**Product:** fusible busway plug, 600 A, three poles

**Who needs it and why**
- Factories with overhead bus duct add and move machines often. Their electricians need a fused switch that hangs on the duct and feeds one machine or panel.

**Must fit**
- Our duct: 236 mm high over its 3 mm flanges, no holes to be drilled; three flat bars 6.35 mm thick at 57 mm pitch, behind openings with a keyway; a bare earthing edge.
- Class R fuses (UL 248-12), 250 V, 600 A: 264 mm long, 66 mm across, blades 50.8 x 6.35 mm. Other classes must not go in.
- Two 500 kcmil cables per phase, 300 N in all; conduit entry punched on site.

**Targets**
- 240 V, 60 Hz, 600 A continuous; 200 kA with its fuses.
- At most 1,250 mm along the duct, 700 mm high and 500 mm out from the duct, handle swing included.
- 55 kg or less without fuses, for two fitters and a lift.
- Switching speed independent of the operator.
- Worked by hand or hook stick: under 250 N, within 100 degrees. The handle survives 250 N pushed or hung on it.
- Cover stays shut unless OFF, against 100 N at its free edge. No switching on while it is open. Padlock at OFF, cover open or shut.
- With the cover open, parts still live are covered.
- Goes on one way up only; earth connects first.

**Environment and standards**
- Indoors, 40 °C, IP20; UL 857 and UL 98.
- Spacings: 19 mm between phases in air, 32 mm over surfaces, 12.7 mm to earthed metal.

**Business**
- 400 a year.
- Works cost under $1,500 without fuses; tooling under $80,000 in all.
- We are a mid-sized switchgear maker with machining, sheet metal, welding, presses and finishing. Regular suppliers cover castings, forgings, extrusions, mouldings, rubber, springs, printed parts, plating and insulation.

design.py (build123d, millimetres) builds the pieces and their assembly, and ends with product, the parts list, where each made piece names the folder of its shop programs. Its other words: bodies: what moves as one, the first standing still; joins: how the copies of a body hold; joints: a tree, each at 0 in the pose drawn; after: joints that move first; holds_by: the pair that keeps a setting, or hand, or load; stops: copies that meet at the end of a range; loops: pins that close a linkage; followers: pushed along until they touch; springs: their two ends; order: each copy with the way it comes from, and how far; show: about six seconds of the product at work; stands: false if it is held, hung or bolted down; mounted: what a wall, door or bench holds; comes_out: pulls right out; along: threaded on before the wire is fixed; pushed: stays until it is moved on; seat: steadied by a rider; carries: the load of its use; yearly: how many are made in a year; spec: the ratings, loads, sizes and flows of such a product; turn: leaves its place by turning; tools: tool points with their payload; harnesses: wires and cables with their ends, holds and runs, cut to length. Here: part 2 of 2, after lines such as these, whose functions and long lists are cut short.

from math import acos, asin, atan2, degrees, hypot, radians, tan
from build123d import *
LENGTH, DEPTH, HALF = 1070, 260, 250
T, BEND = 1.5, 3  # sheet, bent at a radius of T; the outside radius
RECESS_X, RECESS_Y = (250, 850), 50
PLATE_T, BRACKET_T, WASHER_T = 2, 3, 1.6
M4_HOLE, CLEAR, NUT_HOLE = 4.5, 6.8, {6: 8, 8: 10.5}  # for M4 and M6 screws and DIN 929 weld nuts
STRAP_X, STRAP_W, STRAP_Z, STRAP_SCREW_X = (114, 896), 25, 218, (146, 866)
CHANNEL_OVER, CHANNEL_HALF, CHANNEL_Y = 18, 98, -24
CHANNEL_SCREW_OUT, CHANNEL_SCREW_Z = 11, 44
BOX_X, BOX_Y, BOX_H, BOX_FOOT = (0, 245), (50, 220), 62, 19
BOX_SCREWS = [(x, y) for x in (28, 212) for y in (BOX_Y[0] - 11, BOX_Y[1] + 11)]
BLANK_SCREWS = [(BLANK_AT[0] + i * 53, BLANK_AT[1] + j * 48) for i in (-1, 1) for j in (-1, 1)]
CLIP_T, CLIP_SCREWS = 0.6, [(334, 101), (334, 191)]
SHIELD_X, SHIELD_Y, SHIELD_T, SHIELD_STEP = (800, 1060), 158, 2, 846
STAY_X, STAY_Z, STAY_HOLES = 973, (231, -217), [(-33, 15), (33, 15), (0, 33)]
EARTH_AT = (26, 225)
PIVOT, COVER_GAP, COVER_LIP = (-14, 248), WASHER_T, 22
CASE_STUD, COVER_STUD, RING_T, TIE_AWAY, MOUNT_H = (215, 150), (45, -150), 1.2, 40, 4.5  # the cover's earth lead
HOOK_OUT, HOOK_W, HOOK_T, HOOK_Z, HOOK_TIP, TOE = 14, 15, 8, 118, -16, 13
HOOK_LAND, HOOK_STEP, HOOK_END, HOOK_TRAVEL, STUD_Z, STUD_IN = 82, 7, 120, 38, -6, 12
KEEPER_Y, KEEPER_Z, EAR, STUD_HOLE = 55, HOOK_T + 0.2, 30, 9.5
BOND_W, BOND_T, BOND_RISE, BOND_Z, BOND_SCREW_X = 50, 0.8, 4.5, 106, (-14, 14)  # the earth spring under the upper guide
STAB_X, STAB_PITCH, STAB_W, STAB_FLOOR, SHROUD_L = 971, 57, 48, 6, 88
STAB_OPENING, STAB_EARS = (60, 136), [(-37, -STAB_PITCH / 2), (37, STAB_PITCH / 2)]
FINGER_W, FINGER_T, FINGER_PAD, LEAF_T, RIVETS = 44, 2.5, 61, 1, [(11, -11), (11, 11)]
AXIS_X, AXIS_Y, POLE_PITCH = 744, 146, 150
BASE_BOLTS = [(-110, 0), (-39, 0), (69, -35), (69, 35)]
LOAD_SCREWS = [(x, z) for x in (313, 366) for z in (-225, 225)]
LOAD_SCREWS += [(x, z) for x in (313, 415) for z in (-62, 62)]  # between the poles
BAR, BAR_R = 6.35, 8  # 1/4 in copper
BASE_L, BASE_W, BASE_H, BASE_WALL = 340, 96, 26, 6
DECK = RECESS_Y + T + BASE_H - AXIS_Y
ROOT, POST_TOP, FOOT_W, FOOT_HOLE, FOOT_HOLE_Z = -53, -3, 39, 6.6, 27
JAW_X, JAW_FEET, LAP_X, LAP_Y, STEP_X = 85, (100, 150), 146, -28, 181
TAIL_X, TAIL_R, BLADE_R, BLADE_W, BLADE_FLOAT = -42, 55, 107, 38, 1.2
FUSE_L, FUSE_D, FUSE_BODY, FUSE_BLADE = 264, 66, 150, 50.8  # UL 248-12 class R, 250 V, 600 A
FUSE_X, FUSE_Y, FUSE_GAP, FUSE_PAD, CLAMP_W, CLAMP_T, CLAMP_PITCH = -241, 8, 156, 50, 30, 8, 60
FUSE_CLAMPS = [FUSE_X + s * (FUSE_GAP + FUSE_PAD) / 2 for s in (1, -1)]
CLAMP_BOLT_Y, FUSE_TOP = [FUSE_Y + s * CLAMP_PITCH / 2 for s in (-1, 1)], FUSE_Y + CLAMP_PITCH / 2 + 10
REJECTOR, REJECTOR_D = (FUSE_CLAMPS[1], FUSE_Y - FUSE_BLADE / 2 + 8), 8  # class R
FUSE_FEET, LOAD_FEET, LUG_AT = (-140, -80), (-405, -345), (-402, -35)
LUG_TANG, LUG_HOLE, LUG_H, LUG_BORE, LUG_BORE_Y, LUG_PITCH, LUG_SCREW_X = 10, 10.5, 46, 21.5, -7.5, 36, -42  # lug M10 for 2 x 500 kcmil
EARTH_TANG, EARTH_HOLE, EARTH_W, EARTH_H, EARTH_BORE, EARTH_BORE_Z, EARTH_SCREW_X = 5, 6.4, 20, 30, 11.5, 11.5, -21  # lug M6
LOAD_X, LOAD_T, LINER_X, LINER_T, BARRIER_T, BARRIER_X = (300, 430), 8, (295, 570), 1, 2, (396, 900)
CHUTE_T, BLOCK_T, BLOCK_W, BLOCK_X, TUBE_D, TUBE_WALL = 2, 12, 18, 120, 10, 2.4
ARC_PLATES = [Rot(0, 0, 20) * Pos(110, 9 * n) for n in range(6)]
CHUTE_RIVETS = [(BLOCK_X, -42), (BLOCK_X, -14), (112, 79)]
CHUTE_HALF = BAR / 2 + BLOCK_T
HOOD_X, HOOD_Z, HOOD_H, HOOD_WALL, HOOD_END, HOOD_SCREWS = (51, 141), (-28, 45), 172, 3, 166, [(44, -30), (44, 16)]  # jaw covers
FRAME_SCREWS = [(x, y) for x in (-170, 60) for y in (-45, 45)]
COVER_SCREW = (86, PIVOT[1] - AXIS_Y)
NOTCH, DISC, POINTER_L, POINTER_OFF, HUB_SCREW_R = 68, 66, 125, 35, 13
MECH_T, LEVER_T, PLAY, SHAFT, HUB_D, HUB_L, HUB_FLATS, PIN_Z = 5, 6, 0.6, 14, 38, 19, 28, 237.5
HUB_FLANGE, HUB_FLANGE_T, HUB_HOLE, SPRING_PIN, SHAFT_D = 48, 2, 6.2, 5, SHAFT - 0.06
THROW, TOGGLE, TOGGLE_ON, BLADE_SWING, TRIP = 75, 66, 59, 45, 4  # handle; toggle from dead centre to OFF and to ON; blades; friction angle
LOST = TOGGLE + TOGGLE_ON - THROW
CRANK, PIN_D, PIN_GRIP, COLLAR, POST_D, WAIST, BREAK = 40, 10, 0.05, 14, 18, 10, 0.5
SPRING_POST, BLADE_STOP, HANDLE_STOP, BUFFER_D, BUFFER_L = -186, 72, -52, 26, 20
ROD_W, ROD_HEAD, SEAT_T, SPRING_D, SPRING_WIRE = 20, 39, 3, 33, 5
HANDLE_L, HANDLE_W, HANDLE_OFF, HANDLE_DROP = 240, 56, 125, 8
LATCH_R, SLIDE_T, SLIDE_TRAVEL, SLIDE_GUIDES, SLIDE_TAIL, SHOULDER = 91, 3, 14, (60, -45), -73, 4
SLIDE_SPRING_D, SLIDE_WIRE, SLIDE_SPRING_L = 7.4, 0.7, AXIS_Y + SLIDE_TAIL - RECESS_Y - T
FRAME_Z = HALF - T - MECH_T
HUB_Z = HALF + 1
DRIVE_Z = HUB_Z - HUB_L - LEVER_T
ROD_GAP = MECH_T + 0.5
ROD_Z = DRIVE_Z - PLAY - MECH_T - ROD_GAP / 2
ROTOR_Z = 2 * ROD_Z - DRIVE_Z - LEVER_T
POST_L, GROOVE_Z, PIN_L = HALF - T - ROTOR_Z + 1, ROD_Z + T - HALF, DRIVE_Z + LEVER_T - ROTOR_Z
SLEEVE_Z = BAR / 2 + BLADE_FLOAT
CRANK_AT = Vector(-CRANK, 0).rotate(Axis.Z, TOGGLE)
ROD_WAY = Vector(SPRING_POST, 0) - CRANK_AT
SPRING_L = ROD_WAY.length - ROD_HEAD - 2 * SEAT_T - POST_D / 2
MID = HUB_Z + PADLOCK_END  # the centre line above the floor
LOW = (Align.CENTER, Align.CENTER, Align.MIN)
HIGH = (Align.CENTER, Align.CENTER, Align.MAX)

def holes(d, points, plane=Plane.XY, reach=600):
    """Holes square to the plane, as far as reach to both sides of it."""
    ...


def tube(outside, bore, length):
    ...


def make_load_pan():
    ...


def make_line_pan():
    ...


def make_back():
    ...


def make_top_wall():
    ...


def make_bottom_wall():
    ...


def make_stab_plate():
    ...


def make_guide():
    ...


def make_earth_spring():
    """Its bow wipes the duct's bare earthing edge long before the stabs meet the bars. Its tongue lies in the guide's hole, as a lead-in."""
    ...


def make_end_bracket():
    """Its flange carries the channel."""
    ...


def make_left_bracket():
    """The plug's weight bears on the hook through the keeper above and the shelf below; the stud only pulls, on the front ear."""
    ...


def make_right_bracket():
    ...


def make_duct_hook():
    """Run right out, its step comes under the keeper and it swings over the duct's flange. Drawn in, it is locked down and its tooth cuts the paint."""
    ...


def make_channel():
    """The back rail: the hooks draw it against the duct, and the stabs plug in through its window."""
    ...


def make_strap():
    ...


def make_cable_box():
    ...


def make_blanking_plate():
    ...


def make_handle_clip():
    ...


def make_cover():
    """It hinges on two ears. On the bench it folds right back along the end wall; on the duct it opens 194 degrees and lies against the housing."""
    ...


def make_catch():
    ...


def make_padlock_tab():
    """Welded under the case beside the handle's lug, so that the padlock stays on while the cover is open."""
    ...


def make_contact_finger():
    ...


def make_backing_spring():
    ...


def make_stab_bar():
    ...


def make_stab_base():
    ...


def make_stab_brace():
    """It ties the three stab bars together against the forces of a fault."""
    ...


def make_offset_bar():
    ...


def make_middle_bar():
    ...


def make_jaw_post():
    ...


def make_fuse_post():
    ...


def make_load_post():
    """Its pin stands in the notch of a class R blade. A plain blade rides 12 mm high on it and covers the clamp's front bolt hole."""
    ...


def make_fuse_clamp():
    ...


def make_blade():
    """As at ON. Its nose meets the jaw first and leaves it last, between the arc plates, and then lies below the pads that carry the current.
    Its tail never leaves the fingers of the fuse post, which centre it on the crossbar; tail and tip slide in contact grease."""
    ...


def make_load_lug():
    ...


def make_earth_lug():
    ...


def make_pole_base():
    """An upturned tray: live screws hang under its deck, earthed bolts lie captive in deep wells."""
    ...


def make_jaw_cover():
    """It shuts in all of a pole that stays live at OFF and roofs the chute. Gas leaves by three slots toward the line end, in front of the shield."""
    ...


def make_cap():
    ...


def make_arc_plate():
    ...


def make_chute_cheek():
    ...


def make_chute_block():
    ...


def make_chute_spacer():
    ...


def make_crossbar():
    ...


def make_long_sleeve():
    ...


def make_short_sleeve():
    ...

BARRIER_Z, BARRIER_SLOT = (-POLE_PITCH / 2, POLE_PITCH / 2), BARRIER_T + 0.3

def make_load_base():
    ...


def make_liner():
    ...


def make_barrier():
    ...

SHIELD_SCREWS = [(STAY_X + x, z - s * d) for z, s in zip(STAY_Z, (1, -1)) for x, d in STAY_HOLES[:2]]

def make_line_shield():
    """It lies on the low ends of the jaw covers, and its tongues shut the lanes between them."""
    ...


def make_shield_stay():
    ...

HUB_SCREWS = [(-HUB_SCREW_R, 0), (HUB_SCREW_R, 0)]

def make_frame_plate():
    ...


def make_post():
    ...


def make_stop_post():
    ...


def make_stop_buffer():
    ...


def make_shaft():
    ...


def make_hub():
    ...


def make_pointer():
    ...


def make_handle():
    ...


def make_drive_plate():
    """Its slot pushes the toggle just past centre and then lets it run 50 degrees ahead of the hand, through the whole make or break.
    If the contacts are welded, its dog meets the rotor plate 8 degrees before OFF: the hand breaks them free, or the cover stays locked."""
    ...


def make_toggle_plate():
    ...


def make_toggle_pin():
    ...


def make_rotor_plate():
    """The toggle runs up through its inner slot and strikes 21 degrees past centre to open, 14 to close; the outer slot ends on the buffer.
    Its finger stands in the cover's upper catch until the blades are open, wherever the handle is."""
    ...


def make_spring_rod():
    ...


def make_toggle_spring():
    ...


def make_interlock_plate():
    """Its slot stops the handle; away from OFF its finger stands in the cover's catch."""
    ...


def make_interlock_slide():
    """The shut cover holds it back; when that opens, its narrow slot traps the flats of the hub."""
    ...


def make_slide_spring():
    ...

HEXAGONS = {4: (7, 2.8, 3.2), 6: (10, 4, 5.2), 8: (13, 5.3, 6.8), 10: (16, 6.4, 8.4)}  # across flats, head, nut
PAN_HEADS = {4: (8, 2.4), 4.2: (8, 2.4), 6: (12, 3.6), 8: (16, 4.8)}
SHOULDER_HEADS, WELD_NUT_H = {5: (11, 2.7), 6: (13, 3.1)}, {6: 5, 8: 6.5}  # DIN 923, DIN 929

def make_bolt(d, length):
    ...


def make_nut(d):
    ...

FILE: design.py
def make_lock_nut():
    return make_nut(6) + Pos(0, 0, HEXAGONS[6][2]) * tube(9.4, 6, 1.8)


def make_flange_nut():
    with BuildPart() as nut:
        with BuildSketch():
            RegularPolygon(HEXAGONS[8][0] / 2, 6, major_radius=False)
        extrude(amount=8)
        Cylinder(17.9 / 2, 1.2, align=LOW)
        holes(8, [(0, 0)])
    return nut.part


def make_weld_nut(d):
    with BuildPart() as nut:
        with BuildSketch():
            RegularPolygon(HEXAGONS[d][0] / 2, 6, major_radius=False, rotation=30)
        extrude(amount=WELD_NUT_H[d])
        Cylinder(NUT_HOLE[d] / 2 - 0.1, 0.7, align=HIGH)
        holes(d, [(0, 0)])
    return nut.part


def make_slotted_screw(d, length, shoulder=0):
    across, high = (SHOULDER_HEADS if shoulder else PAN_HEADS)[d]
    with BuildPart() as screw:
        with Locations((0, 0, shoulder)):
            Cylinder(across / 2, high, align=LOW)
        fillet(screw.edges().sort_by(Axis.Z)[-1], 0.7 * high)
        with Locations((0, 0, shoulder + high)):
            Box(across / 8, across, 0.8 * high, mode=Mode.SUBTRACT)
        if shoulder:
            Cylinder(d / 2 + 1, shoulder, align=LOW)
        Cylinder(d / 2, length, align=HIGH)
    return screw.part


def make_set_screw(d, length):
    with BuildPart() as screw:
        Cylinder(d / 2, length, align=HIGH)
        with BuildSketch():
            RegularPolygon(d / 4, 6, major_radius=False)
        extrude(amount=-0.4 * d, mode=Mode.SUBTRACT)
    return screw.part


def make_rivet(grip):
    with BuildPart() as rivet:
        Cylinder(2.5, grip, align=HIGH)
        Cone(4.35, 1.5, 3, align=LOW)
        with Locations((0, 0, -grip)):
            Cone(1.5, 4.35, 3, align=HIGH)
    return rivet.part


def make_tie_mount():
    with BuildPart() as mount:
        Box(19, 19, 1.5, align=LOW)
        Box(9, 9, MOUNT_H, align=LOW)
        with Locations((0, 0, 1.5)):
            Box(4.4, 10, 1.6, align=LOW, mode=Mode.SUBTRACT)
    return mount.part


def make_fuse():
    with BuildPart() as fuse:
        Cylinder(FUSE_D / 2 - 1, FUSE_BODY, rotation=(0, 90, 0))
        with Locations(*[(s * (FUSE_BODY / 2 - 14), 0, 0) for s in (-1, 1)]):
            Cylinder(FUSE_D / 2, 28, rotation=(0, 90, 0))
        Box(FUSE_L, FUSE_BLADE, BAR)
        with Locations((REJECTOR[0] - FUSE_X, -FUSE_BLADE / 2)):
            Box(13.5, 26, BAR, mode=Mode.SUBTRACT)
    return fuse.part


# ---- Places

CASE = Pos(0, 0, MID)
SHAFT_AT = CASE * Pos(AXIS_X, AXIS_Y, 0)
TO_DUCT, TO_COVER, FLIP = Rot(90, 0, 0), Rot(-90, 0, 0), Rot(180, 0, 0)
SIDES = (Rot(0, 0, 0), FLIP)
UP_DOWN = (Rot(0, 0, 0), Rot(0, 180, 0))
POLES = [SHAFT_AT * Pos(0, 0, k * POLE_PITCH) for k in (-1, 0, 1)]
STABS = [CASE * Pos(STAB_X, 0, k * STAB_PITCH) for k in (-1, 0, 1)]
CONTACTS = [place for pole, stab in zip(POLES, STABS) for place in (  # jaw, blade's tail, stab
    pole * Pos(JAW_X, ROOT) * Rot(0, 0, 90), pole * Pos(TAIL_X - FINGER_PAD, 0), stab * Pos(0, -PLATE_T - STAB_FLOOR) * Rot(0, 0, -90))]
FINGER_GRIP, CHUTE_GRIP = BAR + 2 * (FINGER_T + LEAF_T), 2 * (CHUTE_HALF + CHUTE_T)
LAPS = [place * Pos(0, 0, lift) * turn  # under the washer of each bolt of the line bars
        for pole, stab, lift, turn in zip(POLES, STABS, (-1.5 * BAR, -1.5 * BAR, 1.5 * BAR), (FLIP, FLIP, SIDES[0]))
        for place in (pole * Pos(LAP_X, LAP_Y), stab * Pos(0, AXIS_Y + LAP_Y))]
LUGS = [pole * Pos(*LUG_AT, -(BAR + LUG_TANG) / 2) for pole in POLES]
LUG_BOLTS = [pole * Pos(*LUG_AT, BAR / 2) for pole in POLES]
NUT_SEATS = [p * Pos(0, 0, -2 * BAR) * FLIP for p in LAPS] + [p * Pos(0, 0, -BAR - LUG_TANG) * FLIP for p in LUG_BOLTS]
FUSES = [pole * Pos(FUSE_X, FUSE_Y, -BAR) for pole in POLES]
CLAMP_BOLTS = [pole * Pos(x, y, BAR / 2) for pole in POLES for x in FUSE_CLAMPS for y in CLAMP_BOLT_Y]
HOODS = [pole * Pos(0, DECK, 0) * TO_COVER for pole in POLES]
FEET = [pole * Pos(x, DECK - t, FOOT_HOLE_Z) * TO_DUCT for t, feet in ((BASE_WALL, JAW_FEET + FUSE_FEET), (LOAD_T, LOAD_FEET)) for pole in POLES for x in feet]
CAPS = [pole * Pos(x, RECESS_Y - AXIS_Y, z) * TO_DUCT for pole in POLES for x, z in BASE_BOLTS]
HOOKS = [CASE * Pos(x, 0, 0) * turn * Pos(0, 0, HOOK_Z) for x in (-HOOK_OUT, LENGTH + HOOK_OUT) for turn in UP_DOWN]
HOOK_NUTS = [h * Pos(0, HOOK_END + BRACKET_T, STUD_Z) * TO_COVER for h in HOOKS]
ROD = SHAFT_AT * Pos(CRANK_AT.X, CRANK_AT.Y, ROD_Z) * Rot(0, 0, degrees(atan2(ROD_WAY.Y, ROD_WAY.X)))
ALONG_ROD = ROD * Rot(0, 90, 0)
ROTOR = SHAFT_AT * Rot(0, 0, BLADE_SWING)
TOGGLE_AT = SHAFT_AT * Rot(0, 0, TOGGLE) * Pos(0, 0, ROD_Z)
HUBS = [SHAFT_AT * Pos(0, 0, HUB_Z), SHAFT_AT * Rot(0, 0, 90) * FLIP * Pos(0, 0, HUB_Z)]
HANDLE = HUBS[1] * Rot(0, 0, 90 - HANDLE_OFF)
WALLS = [CASE * Pos(0, 0, HALF), CASE * Pos(0, 0, -HALF)]
EARTH = CASE * Pos(EARTH_AT[0], T, EARTH_AT[1]) * TO_COVER * Rot(0, 0, 180)
SLIDE = SHAFT_AT * Pos(0, 0, 0.2 - FRAME_Z)
SPACER_L = BASE_H - LOAD_T - LINER_T


def rear(x, y, z):
    """A screw's place, with its head toward the duct."""
    return CASE * Pos(x, y, z) * TO_DUCT


def on_walls(x, y):
    """The same spot outside the top wall and outside the bottom wall."""
    return [w * Pos(x, y) * turn for w, turn in zip(WALLS, SIDES)]


STUDS = [CASE * Pos(0, *CASE_STUD) * Rot(0, 90, 0), rear(COVER_STUD[0], DEPTH + T, COVER_STUD[1]) * Rot(0, 0, 90)]
BONDS = [rear(STAB_X + x, -2 * PLATE_T - BOND_T, BOND_Z) for x in BOND_SCREW_X]
TIES = [stud * Pos(TIE_AWAY, 0, T) for stud in STUDS]
FRAME_SCREWS_AT = [p for x, y in FRAME_SCREWS for p in on_walls(AXIS_X + x, AXIS_Y + y)]
WELD_NUTS = {
    "Top wall-1": [WALLS[0] * Pos(x, y, -T) * FLIP for x, y in BOX_SCREWS + CLIP_SCREWS],
    "Cable box-1": [WALLS[0] * Pos(x, y, BOX_H - T) * FLIP for x, y in BLANK_SCREWS],
    **{f"End bracket-{n}": [rear(x, CHANNEL_Y + T + BRACKET_T, z) * FLIP for z in (-CHANNEL_SCREW_Z, CHANNEL_SCREW_Z)]
       for n, x in ((1, -CHANNEL_SCREW_OUT), (2, LENGTH + CHANNEL_SCREW_OUT))},
    **{f"Shield stay-{n}": [rear(STAY_X + x, T + PLATE_T, z - s * d) * FLIP for x, d in STAY_HOLES]
       + [rear(STAY_X + x, SHIELD_Y - PLATE_T, z - s * d) for x, d in STAY_HOLES[:2]] for n, z, s in zip((1, 2), STAY_Z, (1, -1))}}


if __name__ == "__main__":
    finger, leaf, rivet, chute_rivet = make_contact_finger(), make_backing_spring(), make_rivet(FINGER_GRIP), make_rivet(CHUTE_GRIP)
    screw6, cap, arc_plate, nut8, lock_nut = make_slotted_screw(6, 10), make_cap(), make_arc_plate(), make_nut(8), make_lock_nut()
    base_bolt, washer6, weld_nut = make_bolt(8, 25), tube(12, 6.4, WASHER_T), make_weld_nut(6)
    assembly = Compound(children=[
        CASE * make_back(),  # Back-1
        CASE * make_load_pan(),  # Load pan-1
        CASE * make_line_pan(),  # Line pan-1
        WALLS[0] * make_top_wall(),  # Top wall-1
        WALLS[1] * make_bottom_wall(),  # Bottom wall-1
        CASE * make_stab_plate(),  # Stab plate-1
        *[CASE * Pos(STAB_X, 0, 0) * turn * make_guide() for turn in UP_DOWN],  # Guide
        *[CASE * Pos(x, 0, 0) * turn * make_end_bracket() for x, turn in zip((0, LENGTH), UP_DOWN)],  # End bracket
        *[HOOKS[n] * Pos(HOOK_OUT, 0, 0) * make_left_bracket() for n in (0, 3)],  # Left bracket
        *[HOOKS[n] * Pos(-HOOK_OUT, 0, 0) * make_right_bracket() for n in (1, 2)],  # Right bracket
        *[h * make_duct_hook() for h in HOOKS],  # Duct hook
        *[p * Pos(0, 0, -BRACKET_T - STUD_IN) * FLIP * Cylinder(4, 65, align=HIGH) for p in HOOK_NUTS],  # Hook stud
        *[p * make_flange_nut() for p in HOOK_NUTS],  # Hook nut
        CASE * Pos(STAB_X, 0, 0) * make_earth_spring(),  # Earth spring-1
        *[p * weld_nut for places in WELD_NUTS.values() for p in places],  # Weld nut
        CASE * make_channel(),  # Channel-1
        *[rear(x, CHANNEL_Y, z) * screw6 for x in (-CHANNEL_SCREW_OUT, LENGTH + CHANNEL_SCREW_OUT) for z in (-CHANNEL_SCREW_Z, CHANNEL_SCREW_Z)],  # Channel screw
        *[CASE * Pos(0, 0, z) * make_strap() for z in (STRAP_Z, -STRAP_Z)],  # Strap
        *[rear(x, -BRACKET_T, z) * make_slotted_screw(8, 16) for x in STRAP_SCREW_X for z in (STRAP_Z, -STRAP_Z)],  # Strap screw
        *[rear(x, T, z) * FLIP * nut8 for x in STRAP_SCREW_X for z in (STRAP_Z, -STRAP_Z)],  # Strap nut
        WALLS[0] * make_cable_box(),  # Cable box-1
        WALLS[0] * Pos(0, 0, BOX_H) * make_blanking_plate(),  # Blanking plate-1
        *[WALLS[0] * Pos(x, y, T) * screw6 for x, y in BOX_SCREWS],  # Box screw
        *[WALLS[0] * Pos(x, y, BOX_H + T) * screw6 for x, y in BLANK_SCREWS],  # Plate screw
        *[WALLS[0] * Pos(x, y) * make_handle_clip() for x, y in CLIP_SCREWS],  # Handle clip
        *[WALLS[0] * Pos(x, y, CLIP_T) * screw6 for x, y in CLIP_SCREWS],  # Clip screw
        CASE * make_cover(),  # Cover-1
        *[SHAFT_AT * Pos(0, 0, z) * make_catch() for z in (-DRIVE_Z - LEVER_T / 2, ROTOR_Z + LEVER_T / 2)],  # Catch
        HANDLE * make_padlock_tab(),  # Padlock tab-1
        *[p * tube(16, 8.4, WASHER_T) for p in on_walls(*PIVOT)],  # Pivot washer
        *[p * Pos(0, 0, COVER_GAP + T) * tube(16, 8.4, 0.5) for p in on_walls(*PIVOT)],  # Wave washer
        *[p * make_slotted_screw(6, 9, SHOULDER) for p in on_walls(*PIVOT)],  # Pivot screw
        *[p * Pos(0, 0, -T) * FLIP * lock_nut for p in on_walls(*PIVOT)],  # Pivot nut
        *[p * make_slotted_screw(5, 7, SHOULDER) for p in on_walls(AXIS_X + COVER_SCREW[0], PIVOT[1])],  # Cover screw
        *[p * Cylinder(3, 12, align=LOW) for p in STUDS],  # Earth stud
        *[p * Pos(0, 0, T + RING_T) * lock_nut for p in STUDS],  # Earth stud nut
        *[p * make_tie_mount() for p in TIES],  # Tie mount
        rear(STAB_X, -PLATE_T, 0) * make_stab_base(),  # Stab base-1
        *[CASE * Pos(STAB_X + x, T, z) * TO_COVER * make_slotted_screw(4.2, 13) for x, z in STAB_EARS],  # Stab base screw
        *[s * make_stab_bar() for s in STABS],  # Stab bar
        CASE * Pos(STAB_X, AXIS_Y + ROOT, 0) * make_stab_brace(),  # Stab brace-1
        *[c * side * Pos(0, 0, BAR / 2) * finger for c in CONTACTS for side in SIDES],  # Contact finger
        *[c * side * Pos(0, 0, BAR / 2 + FINGER_T) * leaf for c in CONTACTS for side in SIDES],  # Backing spring
        *[c * Pos(*r, FINGER_GRIP / 2) * rivet for c in CONTACTS for r in RIVETS],  # Finger rivet
        *[SHAFT_AT * Pos(0, LAP_Y, 0) * side * make_offset_bar() for side in SIDES[::-1]],  # Offset bar
        SHAFT_AT * Pos(0, LAP_Y, 0) * make_middle_bar(),  # Middle bar-1
        *[p * tube(20, 10.5, 2) for p in LAPS + LUG_BOLTS],  # Bar washer
        *[p * Pos(0, 0, 2) * make_bolt(10, 30) for p in LAPS],  # Bar bolt
        *[p * Pos(0, 0, 2) * make_bolt(10, 35) for p in LUG_BOLTS],  # Lug bolt
        *[p * tube(23, 10.5, 2.5) for p in NUT_SEATS],  # Conical washer
        *[p * Pos(0, 0, 2.5) * make_nut(10) for p in NUT_SEATS],  # Bar nut
        *[p * Pos(0, DECK - BASE_H, 0) * TO_COVER * make_pole_base() for p in POLES],  # Pole base
        *[c * Pos(0, 0, -T - BASE_WALL) * FLIP * base_bolt for c in CAPS],  # Base bolt
        *[c * nut8 for c in CAPS],  # Base nut
        *[c * cap for c in CAPS],  # Cap
        *[p * make_jaw_post() for p in POLES],  # Jaw post
        *[p * make_fuse_post() for p in POLES],  # Fuse post
        *[p * make_load_post() for p in POLES],  # Load post
        *[f * washer6 for f in FEET],  # Foot washer
        *[f * Pos(0, 0, WASHER_T) * make_bolt(6, 16) for f in FEET],  # Foot screw
        *[p * Pos(0, 0, z) * make_chute_block() for p in POLES for z in (BAR / 2, -CHUTE_HALF)],  # Chute block
        *[p * Pos(0, 0, z) * make_chute_cheek() for p in POLES for z in (CHUTE_HALF, -CHUTE_GRIP / 2)],  # Chute cheek
        *[p * a * TO_DUCT * arc_plate for p in POLES for a in ARC_PLATES],  # Arc plate
        *[p * Pos(*r, CHUTE_GRIP / 2) * chute_rivet for p in POLES for r in CHUTE_RIVETS],  # Chute rivet
        *[p * Pos(*CHUTE_RIVETS[2], -CHUTE_HALF) * make_chute_spacer() for p in POLES],  # Chute spacer
        *[p * make_jaw_cover() for p in HOODS],  # Jaw cover
        *[p * Pos(x, y, HOOD_WALL) * make_slotted_screw(4.2, 13) for p in HOODS for x, y in HOOD_SCREWS],  # Jaw cover screw
        *[p * make_fuse() for p in FUSES],  # Fuse
        *[p * Pos(x, FUSE_Y, -1.5 * BAR) * make_fuse_clamp() for p in POLES for x in FUSE_CLAMPS],  # Fuse clamp
        *[p * tube(18, 8.4, 2) for p in CLAMP_BOLTS],  # Clamp washer
        *[p * Pos(0, 0, 2) * base_bolt for p in CLAMP_BOLTS],  # Clamp bolt
        *[p * Pos(*REJECTOR, BAR / 2) * FLIP * tube(REJECTOR_D, 5, 12) for p in POLES],  # Rejection pin
        *[p * make_load_lug() for p in LUGS],  # Load lug
        *[p * Pos(LUG_SCREW_X, LUG_H / 2, s * LUG_PITCH / 2) * TO_COVER * make_set_screw(16, 25) for p in LUGS for s in (-1, 1)],  # Lug screw
        EARTH * make_earth_lug(),  # Earth lug-1
        EARTH * Pos(EARTH_SCREW_X, 0, EARTH_H) * make_set_screw(10, 16),  # Earth lug screw-1
        *[p * make_slotted_screw(6, 16) for p in (rear(EARTH_AT[0], 0, EARTH_AT[1]), *BONDS)],  # Earth screw
        *[p * lock_nut for p in (EARTH * Pos(0, 0, EARTH_TANG), *[CASE * Pos(STAB_X + x, T, BOND_Z) * TO_COVER for x in BOND_SCREW_X])],  # Earth nut
        CASE * Pos(0, RECESS_Y + T, 0) * make_liner(),  # Liner-1
        CASE * Pos(0, AXIS_Y + DECK, 0) * make_load_base(),  # Load base-1
        *[rear(x, AXIS_Y + DECK - LOAD_T, z) * tube(8, 4.3, SPACER_L) for x, z in LOAD_SCREWS],  # Base spacer
        *[rear(x, RECESS_Y, z) * make_slotted_screw(4, 35) for x, z in LOAD_SCREWS],  # Load base screw
        *[rear(x, AXIS_Y + DECK, z) * FLIP * make_nut(4) for x, z in LOAD_SCREWS],  # Load base nut
        *[CASE * Pos(0, 0, z) * make_barrier() for z in BARRIER_Z],  # Barrier
        *[CASE * Pos(STAY_X, 0, z) * turn * make_shield_stay() for z, turn in zip(STAY_Z, UP_DOWN)],  # Shield stay
        *[rear(STAY_X + x, 0, z - s * d) * screw6 for z, s in zip(STAY_Z, (1, -1)) for x, d in STAY_HOLES],  # Stay screw
        CASE * Pos(0, SHIELD_Y, 0) * make_line_shield(),  # Line shield-1
        *[rear(x, SHIELD_Y + SHIELD_T, z) * FLIP * screw6 for x, z in SHIELD_SCREWS],  # Shield screw
        *[SHAFT_AT * Pos(0, 0, z) * make_frame_plate() for z in (FRAME_Z, T - HALF)],  # Frame plate
        *[p * make_slotted_screw(8, 16) for p in FRAME_SCREWS_AT],  # Frame screw
        *[p * Pos(0, 0, -T - MECH_T) * FLIP * make_weld_nut(8) for p in FRAME_SCREWS_AT],  # Frame nut
        SHAFT_AT * Pos(SPRING_POST, 0, HALF - T) * make_post(),  # Post-1
        *[SHAFT_AT * Pos(x, 0, 0) * side * Pos(0, 0, HALF - T) * make_stop_post() for x, side in zip((BLADE_STOP, HANDLE_STOP), SIDES)],  # Stop post
        SHAFT_AT * Pos(BLADE_STOP, 0, HALF - T - POST_L) * make_stop_buffer(),  # Stop buffer-1
        SHAFT_AT * make_shaft(),  # Shaft-1
        *[h * make_hub() for h in HUBS],  # Hub
        *[h * Pos(0, HUB_FLATS / 2, PIN_Z - HUB_Z) * TO_DUCT * tube(SPRING_PIN, 3, HUB_FLATS) for h in HUBS],  # Hub pin
        HUBS[0] * Rot(0, 0, POINTER_OFF) * make_pointer(),  # Pointer-1
        HANDLE * make_handle(),  # Handle-1
        *[HUBS[0] * Pos(*p, PLATE_T) * tube(11, 6.4, MECH_T - PLATE_T) for p in HUB_SCREWS],  # Pointer spacer
        *[h * Pos(*p, MECH_T) * make_slotted_screw(6, 30) for h in HUBS for p in HUB_SCREWS],  # Hub screw
        SHAFT_AT * Pos(0, 0, DRIVE_Z) * make_drive_plate(),  # Drive plate-1
        SHAFT_AT * Pos(0, 0, -DRIVE_Z - LEVER_T) * make_interlock_plate(),  # Interlock plate-1
        *[TOGGLE_AT * Pos(0, 0, s * (ROD_GAP + MECH_T) / 2) * make_toggle_plate() for s in (-1, 1)],  # Toggle plate
        *[TOGGLE_AT * Pos(x, 0, 0) * make_toggle_pin() for x in (CRANK, -CRANK)],  # Toggle pin
        ROD * make_spring_rod(),  # Spring rod-1
        *[ALONG_ROD * Pos(0, 0, ROD_HEAD + z) * tube(37, 21, SEAT_T) for z in (0, SEAT_T + SPRING_L)],  # Spring seat
        ALONG_ROD * Pos(0, 0, ROD_HEAD + SEAT_T) * make_toggle_spring(),  # Toggle spring-1
        SHAFT_AT * Pos(0, 0, ROTOR_Z) * make_rotor_plate(),  # Rotor plate-1
        ROTOR * Pos(0, 0, PLAY - DRIVE_Z) * make_crossbar(),  # Crossbar-1
        *[ROTOR * Pos(0, 0, k * POLE_PITCH) * make_blade() for k in (-1, 0, 1)],  # Blade
        *[ROTOR * side * Pos(0, 0, SLEEVE_Z) * make_long_sleeve() for side in SIDES[::-1]],  # Long sleeve
        *[ROTOR * side * Pos(0, 0, POLE_PITCH + SLEEVE_Z) * make_short_sleeve() for side in SIDES[::-1]],  # Short sleeve
        SLIDE * make_interlock_slide(),  # Interlock slide-1
        SLIDE * Pos(0, SLIDE_TAIL, SLIDE_T / 2) * TO_DUCT * make_slide_spring(),  # Slide spring-1
        *[SHAFT_AT * Pos(0, y, -FRAME_Z) * tube(6, 4.3, SHOULDER) for y in SLIDE_GUIDES],  # Slide spacer
        *[SHAFT_AT * Pos(0, y, SHOULDER - FRAME_Z) * make_slotted_screw(4, 8) for y in SLIDE_GUIDES],  # Slide screw
    ])


# ---- Product

UP, DOWN, FRONT, REAR, LEFT, RIGHT = [0, 0, 1], [0, 0, -1], [0, 1, 0], [0, -1, 0], [-1, 0, 0], [1, 0, 0]
GREY, ZINC, RED = "#92937f paint", "zinc steel", "#8a2f26 plastic"


def made(material, finish, *pieces, **more):
    return {p: {"folder": p.lower().replace(" ", "_"), "material": material, "finish": finish, **more} for p in pieces}


def bought(name, *pieces, **more):
    return {p: {"bought": name, **more} for p in pieces}


def slotted(name, d, pitch, length, *pieces):
    thread = {"male": True, "d": d, "pitch": pitch, "from": [0, 0, 0], "to": [0, 0, -length]}
    return bought(name, *pieces, material="steel", finish=ZINC, threads=[thread])


def welded_nut(d, pitch, piece):
    thread = {"male": False, "d": d, "pitch": pitch, "from": [0, 0, -0.7], "to": [0, 0, WELD_NUT_H[d]]}
    return bought(f"hexagon weld nut DIN 929 M{d}", piece, material="mild steel S235", finish=GREY, threads=[thread])


def copies(piece, *numbers):
    return [f"{piece}-{n}" for n in numbers or [1]]


def run(piece, count, group=0):
    """The copies of one pole, or all of them."""
    return copies(piece, *range(group * count + 1, (group + 1) * count + 1))


def put(what, way=None, travel=320):
    return {"put": what, "from": way, "travel": travel} if way else {"put": what}


def lead(what, *moves):
    return {"put": what, "path": list(moves)}


def group(name, *steps):
    return {"group": name, "steps": list(steps)}


def at(place):
    return [round(v, 3) for v in place.position]


def nuts_on(host):
    hosts = [h for h, places in WELD_NUTS.items() for _ in places]
    return [f"Weld nut-{n}" for n, h in enumerate(hosts, 1) if h == host]


def with_nuts(host, way):
    return group(host, put([host]), put(nuts_on(host), way))


def stay_steps(host, side):
    nuts, out = nuts_on(host), [0, 0, 80 * side]
    return group(host, put([host]), lead(nuts[:3], [0, 5, 0], out), lead(nuts[3:], [0, -5, 0], out))


def fingers(*contacts):
    upper, lower = [2 * c + 1 for c in contacts], [2 * c + 2 for c in contacts]
    return [put(copies(piece, *numbers), way, 60) for piece in ("Contact finger", "Backing spring") for numbers, way in ((upper, UP), (lower, DOWN))] + [
        put(copies("Finger rivet", *upper, *lower), UP, 60)]


def clamp_steps(n):
    """A fuse clamp hangs on its rear bolt."""
    return [put(copies("Clamp washer", 2 * n - 1), UP, 60), put(copies("Clamp bolt", 2 * n - 1), UP, 60), put(copies("Fuse clamp", n), DOWN, 60)]


def pole_steps(k):
    block, cheek = run("Chute block", 2, k), run("Chute cheek", 2, k)
    return [
        group(f"jaw {k + 1}", put(run("Jaw post", 1, k)), *fingers(3 * k), put(block[:1], UP, 60), put(block[1:], DOWN, 60), put(cheek[1:], DOWN, 60),
              put(run("Arc plate", len(ARC_PLATES), k) + run("Chute spacer", 1, k), UP, 60), put(cheek[:1], UP, 60), put(run("Chute rivet", 3, k), UP, 80)),
        group(f"fuse post {k + 1}", put(run("Fuse post", 1, k)), *fingers(3 * k + 1), *clamp_steps(2 * k + 1)),
        group(f"pole {k + 1}", put(run("Pole base", 1, k)), put(run("Base bolt", 4, k), FRONT, 60), put([f"@jaw {k + 1}", f"@fuse post {k + 1}"], FRONT),
              put(run("Foot washer", 4, k), REAR, 60), put(run("Foot screw", 4, k), REAR, 60)),
        group(f"load post {k + 1}", put(run("Load post", 1, k)), put(run("Rejection pin", 1, k), DOWN, 60), *clamp_steps(2 * k + 2),
              put(run("Load lug", 1, k), DOWN, 80), put(run("Lug screw", 2, k), FRONT, 40), put(copies("Bar washer", k + 7), UP, 80),
              put(copies("Lug bolt", k + 1), UP, 80), put(copies("Conical washer", k + 7), DOWN, 60), put(copies("Bar nut", k + 7), DOWN, 60)),
        group(f"stab {k + 1}", put(run("Stab bar", 1, k)), *fingers(3 * k + 2))]


def bar_steps(bar, k, side):
    """A line bar goes in from the front; its bolts come from one side and its nuts from the other."""
    laps, out = (2 * k + 1, 2 * k + 2), [0, 200, 0]
    return [put([bar], FRONT), lead(copies("Bar washer", *laps), [0, 0, 3 * side], out), lead(copies("Bar bolt", *laps), [0, 0, 31 * side], out),
            lead(copies("Conical washer", *laps), [0, 0, -16 * side], out), lead(copies("Bar nut", *laps), [0, 0, -14 * side], out)]


def each(name):
    return [f"@{name} {k}" for k in (1, 2, 3)]


ROD_AXIS = list(ROD_WAY.normalized())
SHAFT_AXIS = {"at": at(SHAFT_AT), "axis": DOWN}
STOP_X, STOP_Y = -EAR - PIVOT[0], HOOK_END + BRACKET_T - PIVOT[1]  # folded back, the cover lies on the ears of two brackets
COVER_SWING = round(270 + degrees(acos((DEPTH + T - PIVOT[1]) / hypot(STOP_X, STOP_Y)) + atan2(STOP_Y, STOP_X)), 1)
UNSCREWED = {"top screw": 14 * 360, "bottom screw": 14 * 360}
OPENED = {**UNSCREWED, "cover": 95}
UNBOLTED, BACKED_OFF, NUT_OFF = 15 * 360, round(HOOK_TRAVEL / 1.25 * 360), 41 * 360
KEEPER = Vector(HOOK_END + BRACKET_T / 2 - KEEPER_Y, KEEPER_Z - STUD_Z)  # from the hole that a hook swings in
HOOK_SWING = round(degrees(atan2(KEEPER.Y, KEEPER.X) - asin((HOOK_T - HOOK_STEP - STUD_Z) / KEEPER.length)))
BRACKETS = ["Left bracket-1", "Right bracket-1", "Right bracket-2", "Left bracket-2"]

product = {
    "name": "Fusible busway plug",
    "yearly": 400,
    "pieces": {
        **made("steel DC01", GREY, "Back", "Load pan", "Line pan", "Top wall", "Bottom wall", "Stab plate", "Guide", "Channel", "Strap",
               "Cable box", "Blanking plate", "Cover", "Catch", "Padlock tab", "Shield stay"),
        **made("structural steel S355", GREY, "Frame plate", "Post", "Stop post", "End bracket", "Left bracket", "Right bracket"),
        **made("steel DC01", ZINC, "Pointer"),
        **made("structural steel S355", ZINC, "Fuse clamp", "Handle", "Drive plate", "Toggle plate", "Rotor plate", "Spring rod",
               "Interlock plate", "Interlock slide"),
        **made("steel C45", ZINC, "Shaft", "Hub", "Duct hook"),
        **made("case-hardening steel 16MnCr5", "blackened steel", "Toggle pin"),
        **made("spring steel", "blackened steel", "Toggle spring", "Slide spring"),
        **made("stainless spring steel 301", "stainless steel", "Handle clip", flexible=True),
        **made("stainless spring steel 301", "stainless steel", "Backing spring"),
        **made("phosphor bronze", "tin", "Earth spring", flexible=True),
        **made("rubber PU", "#c9a227 rubber", "Stop buffer"),
        **made("copper ETP", "copper", "Contact finger"),  # silver on its pads and root only
        **made("copper ETP", "silver", "Blade", "Stab bar", "Offset bar", "Middle bar", "Jaw post", "Fuse post", "Load post"),
        **made("aluminium 6101-T6", "tin", "Load lug", "Earth lug"),
        **made("steel DC01", ZINC, "Arc plate"),
        **made("BMC", "#141414 plastic", "Stab base", "Pole base", "Jaw cover"),
        **made("PP V0", "#dcae32 plastic", "Cap", threads=[{"male": False, "d": 8, "pitch": 1.25, "from": [0, 0, 8], "to": [0, 0, 18]}]),
        **made("GPO-3 laminate", RED, "Chute cheek", "Chute block", "Load base", "Liner", "Barrier", "Line shield", "Stab brace"),
        **made("filament-wound GRP", RED, "Crossbar"), **made("pultruded GRP", RED, "Long sleeve", "Short sleeve", "Chute spacer"),
        **bought("class RK5 fuse 250 V 600 A, 200 kA, 45 W", "Fuse", material="glass melamine, copper and sand", finish="#d9d2b8 plastic", grams=1500),
        # Screws that have no lock nut or conical washer go in with thread-locking compound, but for those that the fitter undoes.
        **slotted("slotted pan head tapping screw ISO 1481 ST4.2 x 13", 4.2, -1.4, 13, "Stab base screw", "Jaw cover screw"),
        **slotted("slotted pan head screw ISO 1580 M4 x 35", 4, 0.7, 35, "Load base screw"),
        **slotted("slotted pan head screw ISO 1580 M6 x 10", 6, 1, 10, "Channel screw", "Box screw", "Plate screw", "Clip screw", "Stay screw", "Shield screw"),
        **slotted("slotted pan head screw ISO 1580 M6 x 16", 6, 1, 16, "Earth screw"),
        **slotted("slotted pan head screw ISO 1580 M6 x 30", 6, 1, 30, "Hub screw"),
        **slotted("slotted pan head screw ISO 1580 M8 x 16", 8, 1.25, 16, "Strap screw", "Frame screw"),
        **slotted("slotted pan head screw ISO 1580 M4 x 8", 4, 0.7, 8, "Slide screw"),
        **slotted("slotted shoulder screw DIN 923 M6 x 4", 6, 1, 9, "Pivot screw"),
        **slotted("slotted shoulder screw DIN 923 M5 x 4", 5, 0.8, 7, "Cover screw"),
        **welded_nut(6, 1, "Weld nut"), **welded_nut(8, 1.25, "Frame nut"), **bought("STUD M6x12", "Earth stud"),
        **bought("ROD M8x65", "Hook stud"), **bought("ISO4017 M8x25", "Base bolt", "Clamp bolt"), **bought("ISO4017 M6x16", "Foot screw"),
        **bought("ISO4017 M10x30", "Bar bolt"), **bought("ISO4017 M10x35", "Lug bolt"),
        **bought("serrated flange nut M8, class 8, zinc plated, DIN 6923", "Hook nut", material="steel, class 8", finish=ZINC,  # 5 N m draws the plug home and bonds it
                 threads=[{"male": False, "d": 8, "pitch": 1.25, "from": [0, 0, 0], "to": [0, 0, 8]}]),
        **bought("ISO4032 M4", "Load base nut"), **bought("ISO7040 M6", "Pivot nut", "Earth nut", "Earth stud nut"),
        **bought("ISO4032 M8", "Base nut", "Strap nut"), **bought("ISO4032 M10", "Bar nut"),
        **bought("DIN137 M8", "Wave washer"),  # it takes up the end play, so that both ears carry the cover
        **bought("ISO7089 M6", "Foot washer"), **bought("ISO7089 M8", "Pivot washer"), **bought("ISO7089 M10", "Bar washer"), **bought("ISO7089 M20", "Spring seat"),
        **bought("ISO4026 M16x25", "Lug screw"), **bought("ISO4026 M10x16", "Earth lug screw"),
        **bought(f"RIVET 5x{FINGER_GRIP:g}", "Finger rivet"), **bought(f"RIVET 5x{CHUTE_GRIP:g}", "Chute rivet"),
        **bought("conical spring washer DIN 6796, 23 x 10.5 x 2.5, pressed flat", "Conical washer", material="spring steel", finish="blackened steel"),
        **bought("conical spring washer DIN 6796, 18 x 8.4 x 2, pressed flat", "Clamp washer", material="spring steel", finish="blackened steel"),
        **bought("slotted spring pin ISO 8752 8 x 12", "Rejection pin", material="spring steel", finish="blackened steel"),
        **bought("slotted spring pin ISO 8752 5 x 28", "Hub pin", material="spring steel", finish="blackened steel"),
        **bought(f"steel spacer 4.3 x 8 x {SPACER_L}", "Base spacer", material="steel", finish=ZINC),
        **bought("self-adhesive cable tie mount 19 x 19", "Tie mount", material="PA66", finish="#f0f0e8 plastic"),
        **bought("steel spacer 4.3 x 6 x 4", "Slide spacer", material="steel", finish=ZINC),
        **bought("steel spacer 6.4 x 11 x 3", "Pointer spacer", material="steel", finish=ZINC)},
    "bodies": {
        "case": ["Back-1"],
        "handle": ["Shaft-1", "Pointer-1", "Handle-1", "Drive plate-1", "Interlock plate-1", *run("Hub", 2), *run("Hub pin", 2), *run("Pointer spacer", 2), *run("Hub screw", 4)],
        "toggle": run("Toggle plate", 2) + run("Toggle pin", 2),
        "rod": ["Spring rod-1", "Spring seat-1"],
        "seat": ["Spring seat-2", "Toggle spring-1"],
        "rotor": ["Crossbar-1", "Rotor plate-1", *run("Blade", 3), *run("Long sleeve", 2), *run("Short sleeve", 2)],
        "cover": ["Cover-1", *run("Catch", 2), "Earth stud-2", "Earth stud nut-2", "Tie mount-2"],
        "slide": ["Interlock slide-1"],
        "top screw": ["Cover screw-1"], "bottom screw": ["Cover screw-2"],
        **{f"fuse {n}": [f"Fuse-{n}"] for n in (1, 2, 3)},
        **{f"fuse bolt {n}": [f"Clamp bolt-{2 * n}", f"Clamp washer-{2 * n}"] for n in range(1, 7)},
        **{f"hook {n}": [f"Duct hook-{n}", f"Hook stud-{n}"] for n in (1, 2, 3, 4)},
        **{f"hook nut {n}": [f"Hook nut-{n}"] for n in (1, 2, 3, 4)}},
    "joins": [
        *[[a, b, "weld"] for a in ("Load pan-1", "Line pan-1") for b in ("Back-1", "Top wall-1", "Bottom wall-1")],  # spot and plug welds
        *[[a, b, "weld"] for a, b in (("Back-1", "Top wall-1"), ("Back-1", "Bottom wall-1"), ("Stab plate-1", "Line pan-1"), ("Guide-1", "Stab plate-1"),
                                      ("Guide-2", "Stab plate-1"), ("End bracket-1", "Load pan-1"), ("End bracket-2", "Line pan-1"),
                                      ("Catch-1", "Cover-1"), ("Catch-2", "Cover-1"), ("Padlock tab-1", "Bottom wall-1"))],
        *[[bracket, host, "weld"] for bracket, host in zip(BRACKETS, ("Load pan-1", "Load pan-1", "Line pan-1", "Line pan-1"))],
        *[[p, f"Frame plate-{n}", "weld"] for p, n in (("Post-1", 1), ("Stop post-1", 1), ("Stop post-2", 2))],
        *[[nut, host, "weld"] for host in WELD_NUTS for nut in nuts_on(host)],  # projection welds
        *[[f"Frame nut-{n}", f"Frame plate-{2 - n % 2}", "weld"] for n in range(1, 9)],
        ["Earth stud-1", "Load pan-1", "press"], ["Earth stud-2", "Cover-1", "press"],
        ["Tie mount-1", "Load pan-1", "glue"], ["Tie mount-2", "Cover-1", "glue"], ["Stop buffer-1", "Stop post-1", "glue"],
        *[["Stab brace-1", bar, "glue"] for bar in run("Stab bar", 3)],
        *[[f"Rejection pin-{n}", f"Load post-{n}", "press"] for n in (1, 2, 3)],
        *[[pin, plate, "press"] for pin in run("Toggle pin", 2) for plate in run("Toggle plate", 2)],
        *[[f"Hub pin-{n}", seat, "press"] for n in (1, 2) for seat in (f"Hub-{n}", "Shaft-1")],
        *[[end, "Crossbar-1", "glue"] for end in ("Rotor plate-1", *run("Short sleeve", 2), *run("Long sleeve", 2))]],  # the square drives the blades, which float between the sleeves
    "joints": [
        {"name": "handle", "type": "hinge", "on": "case", "moves": "handle", **SHAFT_AXIS, "range": [0, THROW], "after": {"toggle": 0}},
        # The spring, not the hand, throws the toggle as soon as it is past dead centre. All pivots are greased.
        {"name": "toggle", "type": "hinge", "on": "handle", "moves": "toggle", **SHAFT_AXIS, "range": [0, LOST], "after": {"handle": TOGGLE + TRIP}},
        {"name": "seat", "type": "hinge", "on": "case", "moves": "seat", "at": at(SHAFT_AT * Pos(SPRING_POST, 0, ROD_Z)), "axis": UP, "range": [-1, 25]},
        {"name": "rod", "type": "slide", "on": "seat", "moves": "rod", "at": at(ROD), "axis": ROD_AXIS, "range": [0, 28]},

        {"name": "blades", "type": "hinge", "on": "case", "moves": "rotor", **SHAFT_AXIS, "range": [0, BLADE_SWING]},
        *[{"name": name, "type": "screw", "on": "case", "moves": name, "at": at(place), "axis": way, "pitch": 0.8, "range": [0, UNSCREWED[name]], "comes_out": True}
          for name, place, way in zip(UNSCREWED, on_walls(AXIS_X + COVER_SCREW[0], PIVOT[1]), (UP, DOWN))],
        {"name": "cover", "type": "hinge", "on": "case", "moves": "cover", "at": at(CASE * Pos(*PIVOT)), "axis": UP, "range": [0, COVER_SWING],
         "after": UNSCREWED, "holds_by": "hand"},
        {"name": "interlock", "type": "slide", "on": "case", "moves": "slide", "at": at(SLIDE), "axis": FRONT, "range": [0, SLIDE_TRAVEL]},
        *[{"name": f"fuse bolt {n}", "type": "screw", "on": "case", "moves": f"fuse bolt {n}", "at": at(place), "axis": UP, "pitch": 1.25, "range": [0, UNBOLTED],
           "comes_out": True, "after": OPENED} for n, place in enumerate(CLAMP_BOLTS[1::2], 1)],
        *[{"name": f"fuse {n}", "type": "slide", "on": "case", "moves": f"fuse {n}", "at": at(place), "axis": FRONT, "range": [0, 150], "comes_out": True,
           "after": {**OPENED, f"fuse bolt {2 * n - 1}": UNBOLTED, f"fuse bolt {2 * n}": UNBOLTED}, "holds_by": [f"Fuse clamp-{2 * n}", f"Fuse-{n}"]}
          for n, place in enumerate(FUSES, 1)],
        *[{"name": f"hook nut {n}", "type": "screw", "on": f"hook {n}", "moves": f"hook nut {n}", "at": at(place), "axis": FRONT, "pitch": 1.25,
           "range": [0, NUT_OFF], "comes_out": True} for n, place in enumerate(HOOK_NUTS, 1)],
        # A hook swings about the point of its stud that lies in the bracket's ear when it is run out
        *[{"name": f"hook {n}", "type": "turn-slide", "on": "case", "moves": f"hook {n}", "at": at(place * Pos(0, 0, HOOK_TRAVEL - BRACKET_T)), "axis": REAR,
           "about": LEFT if n % 2 else RIGHT, "range": {"slide": [0, HOOK_TRAVEL], "turn": [0, HOOK_SWING]},
           "after": {f"hook nut {n}": BACKED_OFF, f"hook {n}.slide": HOOK_TRAVEL - 1.5},
           "holds_by": [f"Hook nut-{n}", BRACKETS[n - 1]]} for n, place in enumerate(HOOK_NUTS, 1)]],
    "loops": [{"between": ["rod", "toggle"], "at": at(ROD), "axis": UP}],
    "followers": [{"joint": "blades", "between": ["Rotor plate-1", "Toggle pin-1"], "pushed": True},
                  {"joint": "interlock", "between": ["Interlock slide-1", "Cover-1"], "toward": 1}],
    "stops": [*[{"joint": "handle", "at": end, "between": ["Interlock plate-1", "Stop post-2"]} for end in (0, THROW)],
              *[{"joint": "toggle", "at": end, "between": ["Toggle pin-1", "Drive plate-1"]} for end in (0, LOST)],
              {"joint": "cover", "at": COVER_SWING, "between": ["Cover-1", "Left bracket-1"]}],
    "springs": [{"copy": "Toggle spring-1", "from": ["rod", at(ALONG_ROD * Pos(0, 0, ROD_HEAD + SEAT_T))], "to": ["seat", at(ALONG_ROD * Pos(0, 0, ROD_HEAD + SEAT_T + SPRING_L))]},
                {"copy": "Slide spring-1", "from": ["slide", at(SLIDE * Pos(0, SLIDE_TAIL, SLIDE_T / 2))], "to": ["case", at(SLIDE * Pos(0, SLIDE_TAIL - SLIDE_SPRING_L, SLIDE_T / 2))]}],
    "harnesses": [{"name": "Cover earth",
                   "ends": {name: {"on": f"Earth stud-{n}", "by": "ring M6", "at": at(stud * Pos(0, 0, T)), "out": out, "row": row}
                            for n, (name, stud, out, row) in enumerate(zip(("case", "cover"), STUDS, (DOWN, UP), (RIGHT, REAR)), 1)},
                   "holds": {f"tie {n}": {"tie": f"Tie mount-{n}", "at": at(mount * Pos(0, 0, MOUNT_H + 2.5)), "along": DOWN} for n, mount in enumerate(TIES, 1)},
                   "runs": [["case", 30, "tie 1", 260, at(CASE * Pos(35, 225, 0)), "tie 2", 30, "cover"]],
                   "wires": [["PE", "case.1", "cover.1", "6 mm2 flex green-yellow"]]}],
    "order": [
        with_nuts("End bracket-1", FRONT), with_nuts("End bracket-2", FRONT), with_nuts("Top wall-1", DOWN), with_nuts("Cable box-1", DOWN),
        stay_steps("Shield stay-1", -1), stay_steps("Shield stay-2", 1), group("load pan", put(["Load pan-1"]), put(["Earth stud-1"], LEFT)),
        put(["Line pan-1"]), put(["Stab plate-1"], REAR), put(run("Guide", 2), REAR), put(["@End bracket-2", *BRACKETS[2:]], RIGHT), put(["Back-1"], FRONT),
        put(["@load pan"], LEFT), put(["@End bracket-1", *BRACKETS[:2]], LEFT), put(["@Top wall-1"], UP), put(["Bottom wall-1"], DOWN), put(["Padlock tab-1"], DOWN),
        put(run("Duct hook", 4), REAR), put(run("Hook stud", 4), FRONT), put(run("Hook nut", 4), FRONT), lead(["Earth spring-1"], [0, 0, -3], [0, -150, 0]),
        put(run("Earth screw", 3), REAR), put(["Earth lug-1"], FRONT), put([*run("Earth nut", 3), "Earth lug screw-1"], FRONT),
        *[step for k in range(3) for step in pole_steps(k)],
        put(each("pole"), FRONT), put(run("Base nut", 12), REAR), put(run("Cap", 12), REAR),
        put(["Stab base-1"], REAR), put(run("Stab base screw", 2), FRONT), put(each("stab"), REAR), put(["Stab brace-1"], FRONT),
        *bar_steps("Middle bar-1", 1, -1), *bar_steps("Offset bar-1", 0, -1), *bar_steps("Offset bar-2", 2, 1),
        group("load base", put(["Load base-1"]), put(each("load post"), FRONT), put(run("Foot washer", 6, 2), REAR), put(run("Foot screw", 6, 2), REAR)),
        put(run("Load base screw", 8), REAR), put(["Liner-1"], FRONT), put(run("Base spacer", 8), FRONT), put(["@load base"], FRONT), put(run("Load base nut", 8), FRONT),
        put(run("Strap", 2), REAR), put(run("Strap screw", 4), REAR), put(run("Strap nut", 4), FRONT),
        put(run("Barrier", 2), FRONT), put(["@Shield stay-1", "@Shield stay-2"], FRONT), put(run("Stay screw", 6), REAR),
        group("toggle", put(["Toggle plate-1"]), put(run("Toggle pin", 2), UP, 60), put(["Spring rod-1"], UP, 60), put(["Toggle plate-2"], UP, 60),
              *[put([c], ROD_AXIS) for c in ("Spring seat-1", "Toggle spring-1", "Spring seat-2")]),
        group("rotor", put(["Crossbar-1"]), *[put([c], UP, 500) for c in ("Short sleeve-1", "Blade-1", "Long sleeve-1", "Blade-2", "Long sleeve-2", "Blade-3",
                                                                         "Short sleeve-2", "Rotor plate-1")]),
        group("lower frame", put(["Frame plate-2"]), put(["Stop post-2", *copies("Frame nut", 2, 4, 6, 8)], UP), put(["Interlock slide-1"], UP),
              put(run("Slide spacer", 2), UP), put(run("Slide screw", 2), UP), put(["Slide spring-1"], REAR)),
        group("operator", put(["Frame plate-1"]), put(["Post-1", "Stop post-1", *copies("Frame nut", 1, 3, 5, 7)], DOWN), lead(["@toggle"], [-25 * v for v in ROD_AXIS], [0, 0, -100]),
              lead(["Drive plate-1"], [0, 0, 6], [0, -200, 0]), put(["Stop buffer-1"], DOWN), put(["Hub-1"], UP), put(["Shaft-1"], UP, 600), put(["Hub pin-1"], REAR),
              put(["@rotor"], DOWN, 600), put(["Interlock plate-1"], DOWN), put(["@lower frame"], DOWN),
              put(["Hub-2"], DOWN), put(["Hub pin-2"], RIGHT), put(["Handle-1"], DOWN), put(run("Hub screw", 2, 1), DOWN)),
        put(["@operator"], FRONT), put(copies("Frame screw", 1, 3, 5, 7), UP), put(copies("Frame screw", 2, 4, 6, 8), DOWN),
        put(["Pointer-1"], UP), put(run("Pointer spacer", 2), UP), put(run("Hub screw", 2), UP),
        put(run("Jaw cover", 3), FRONT), put(run("Jaw cover screw", 6), FRONT), put(["Line shield-1"], FRONT), put(run("Shield screw", 4), FRONT),
        put(run("Fuse", 3), FRONT), *[lead(run(piece, 12)[1::2], [0, 0, lift], [0, 200, 0]) for piece, lift in (("Clamp washer", 3), ("Clamp bolt", 26))],
        put(["Channel-1"], REAR), put(run("Channel screw", 4), REAR),
        put(["@Cable box-1"], UP), put(run("Box screw", 4), UP), put(["Blanking plate-1"], UP), put(run("Plate screw", 4), UP),
        put(run("Handle clip", 2), UP), put(run("Clip screw", 2), UP),
        put(["Pivot washer-1"], UP), put(["Pivot washer-2"], DOWN),
        group("cover", put(["Cover-1"]), put(run("Catch", 2), REAR), put(["Earth stud-2"], FRONT), put(["Earth stud nut-2", "Tie mount-2"], REAR)),
        lead(["Earth stud nut-1", "Tie mount-1"], [15, 0, 0], [0, 200, 0]), put(["@cover"], FRONT),
        put(["Wave washer-1"], UP), put(["Wave washer-2"], DOWN), put(["Pivot screw-1", "Cover screw-1"], UP), put(["Pivot screw-2", "Cover screw-2"], DOWN),
        lead(["Pivot nut-1"], [0, 0, -10], [0, -300, 0]), lead(["Pivot nut-2"], [0, 0, 10], [0, -300, 0])],
    "show": [*[{"move": {"handle": handle, "toggle": toggle}, "seconds": s} for handle, toggle, s in (
                 (TOGGLE + TRIP, 0, 1), (TOGGLE + TRIP, LOST, 0.15), (THROW, LOST, 0.15), (TOGGLE - LOST - TRIP, LOST, 1), (TOGGLE - LOST - TRIP, 0, 0.15), (0, 0, 0.15))],
             {"move": UNSCREWED, "seconds": 0.6}, {"move": {"cover": 95}, "seconds": 1.5}, {"move": {"cover": 0}, "seconds": 1.2},
             {"move": dict.fromkeys(UNSCREWED, 0), "seconds": 0.6}],
    "stands": False,
    "mounted": run("Duct hook", 4),
    "carries": [{"on": run("Load lug", 3), "newtons": 300}],  # six 500 kcmil cables
    "spec": {"volts": 240, "amps": 600, "hz": 60, "ka": 200, "watts_lost": 250, "ip": "IP20", "grams": 64600,  # with its fuses
             "mates": [["Load lug-1", "lug M10"], ["Earth lug-1", "lug M6"], ["Stab base-1", "busway stabs, 57 pitch, for 6.35 bars"], ["Fuse post-1", "class R holder 250 V 600 A"],
                       ["Duct hook-1", "busway flange, 236 high and 3 thick"], ["Earth spring-1", "busway earthing edge"]],
             "swap": {"pull": FRONT, "grip": "Fuse-1", "release": "cover", "live": False, "tools": True},
             "loads": [{"joint": "handle", "newtons": 250}, {"on": "Handle-1", "newtons": 250, "way": DOWN, "at": at(HANDLE * Pos(HANDLE_L + 12, 0, HANDLE_DROP))}]},
}
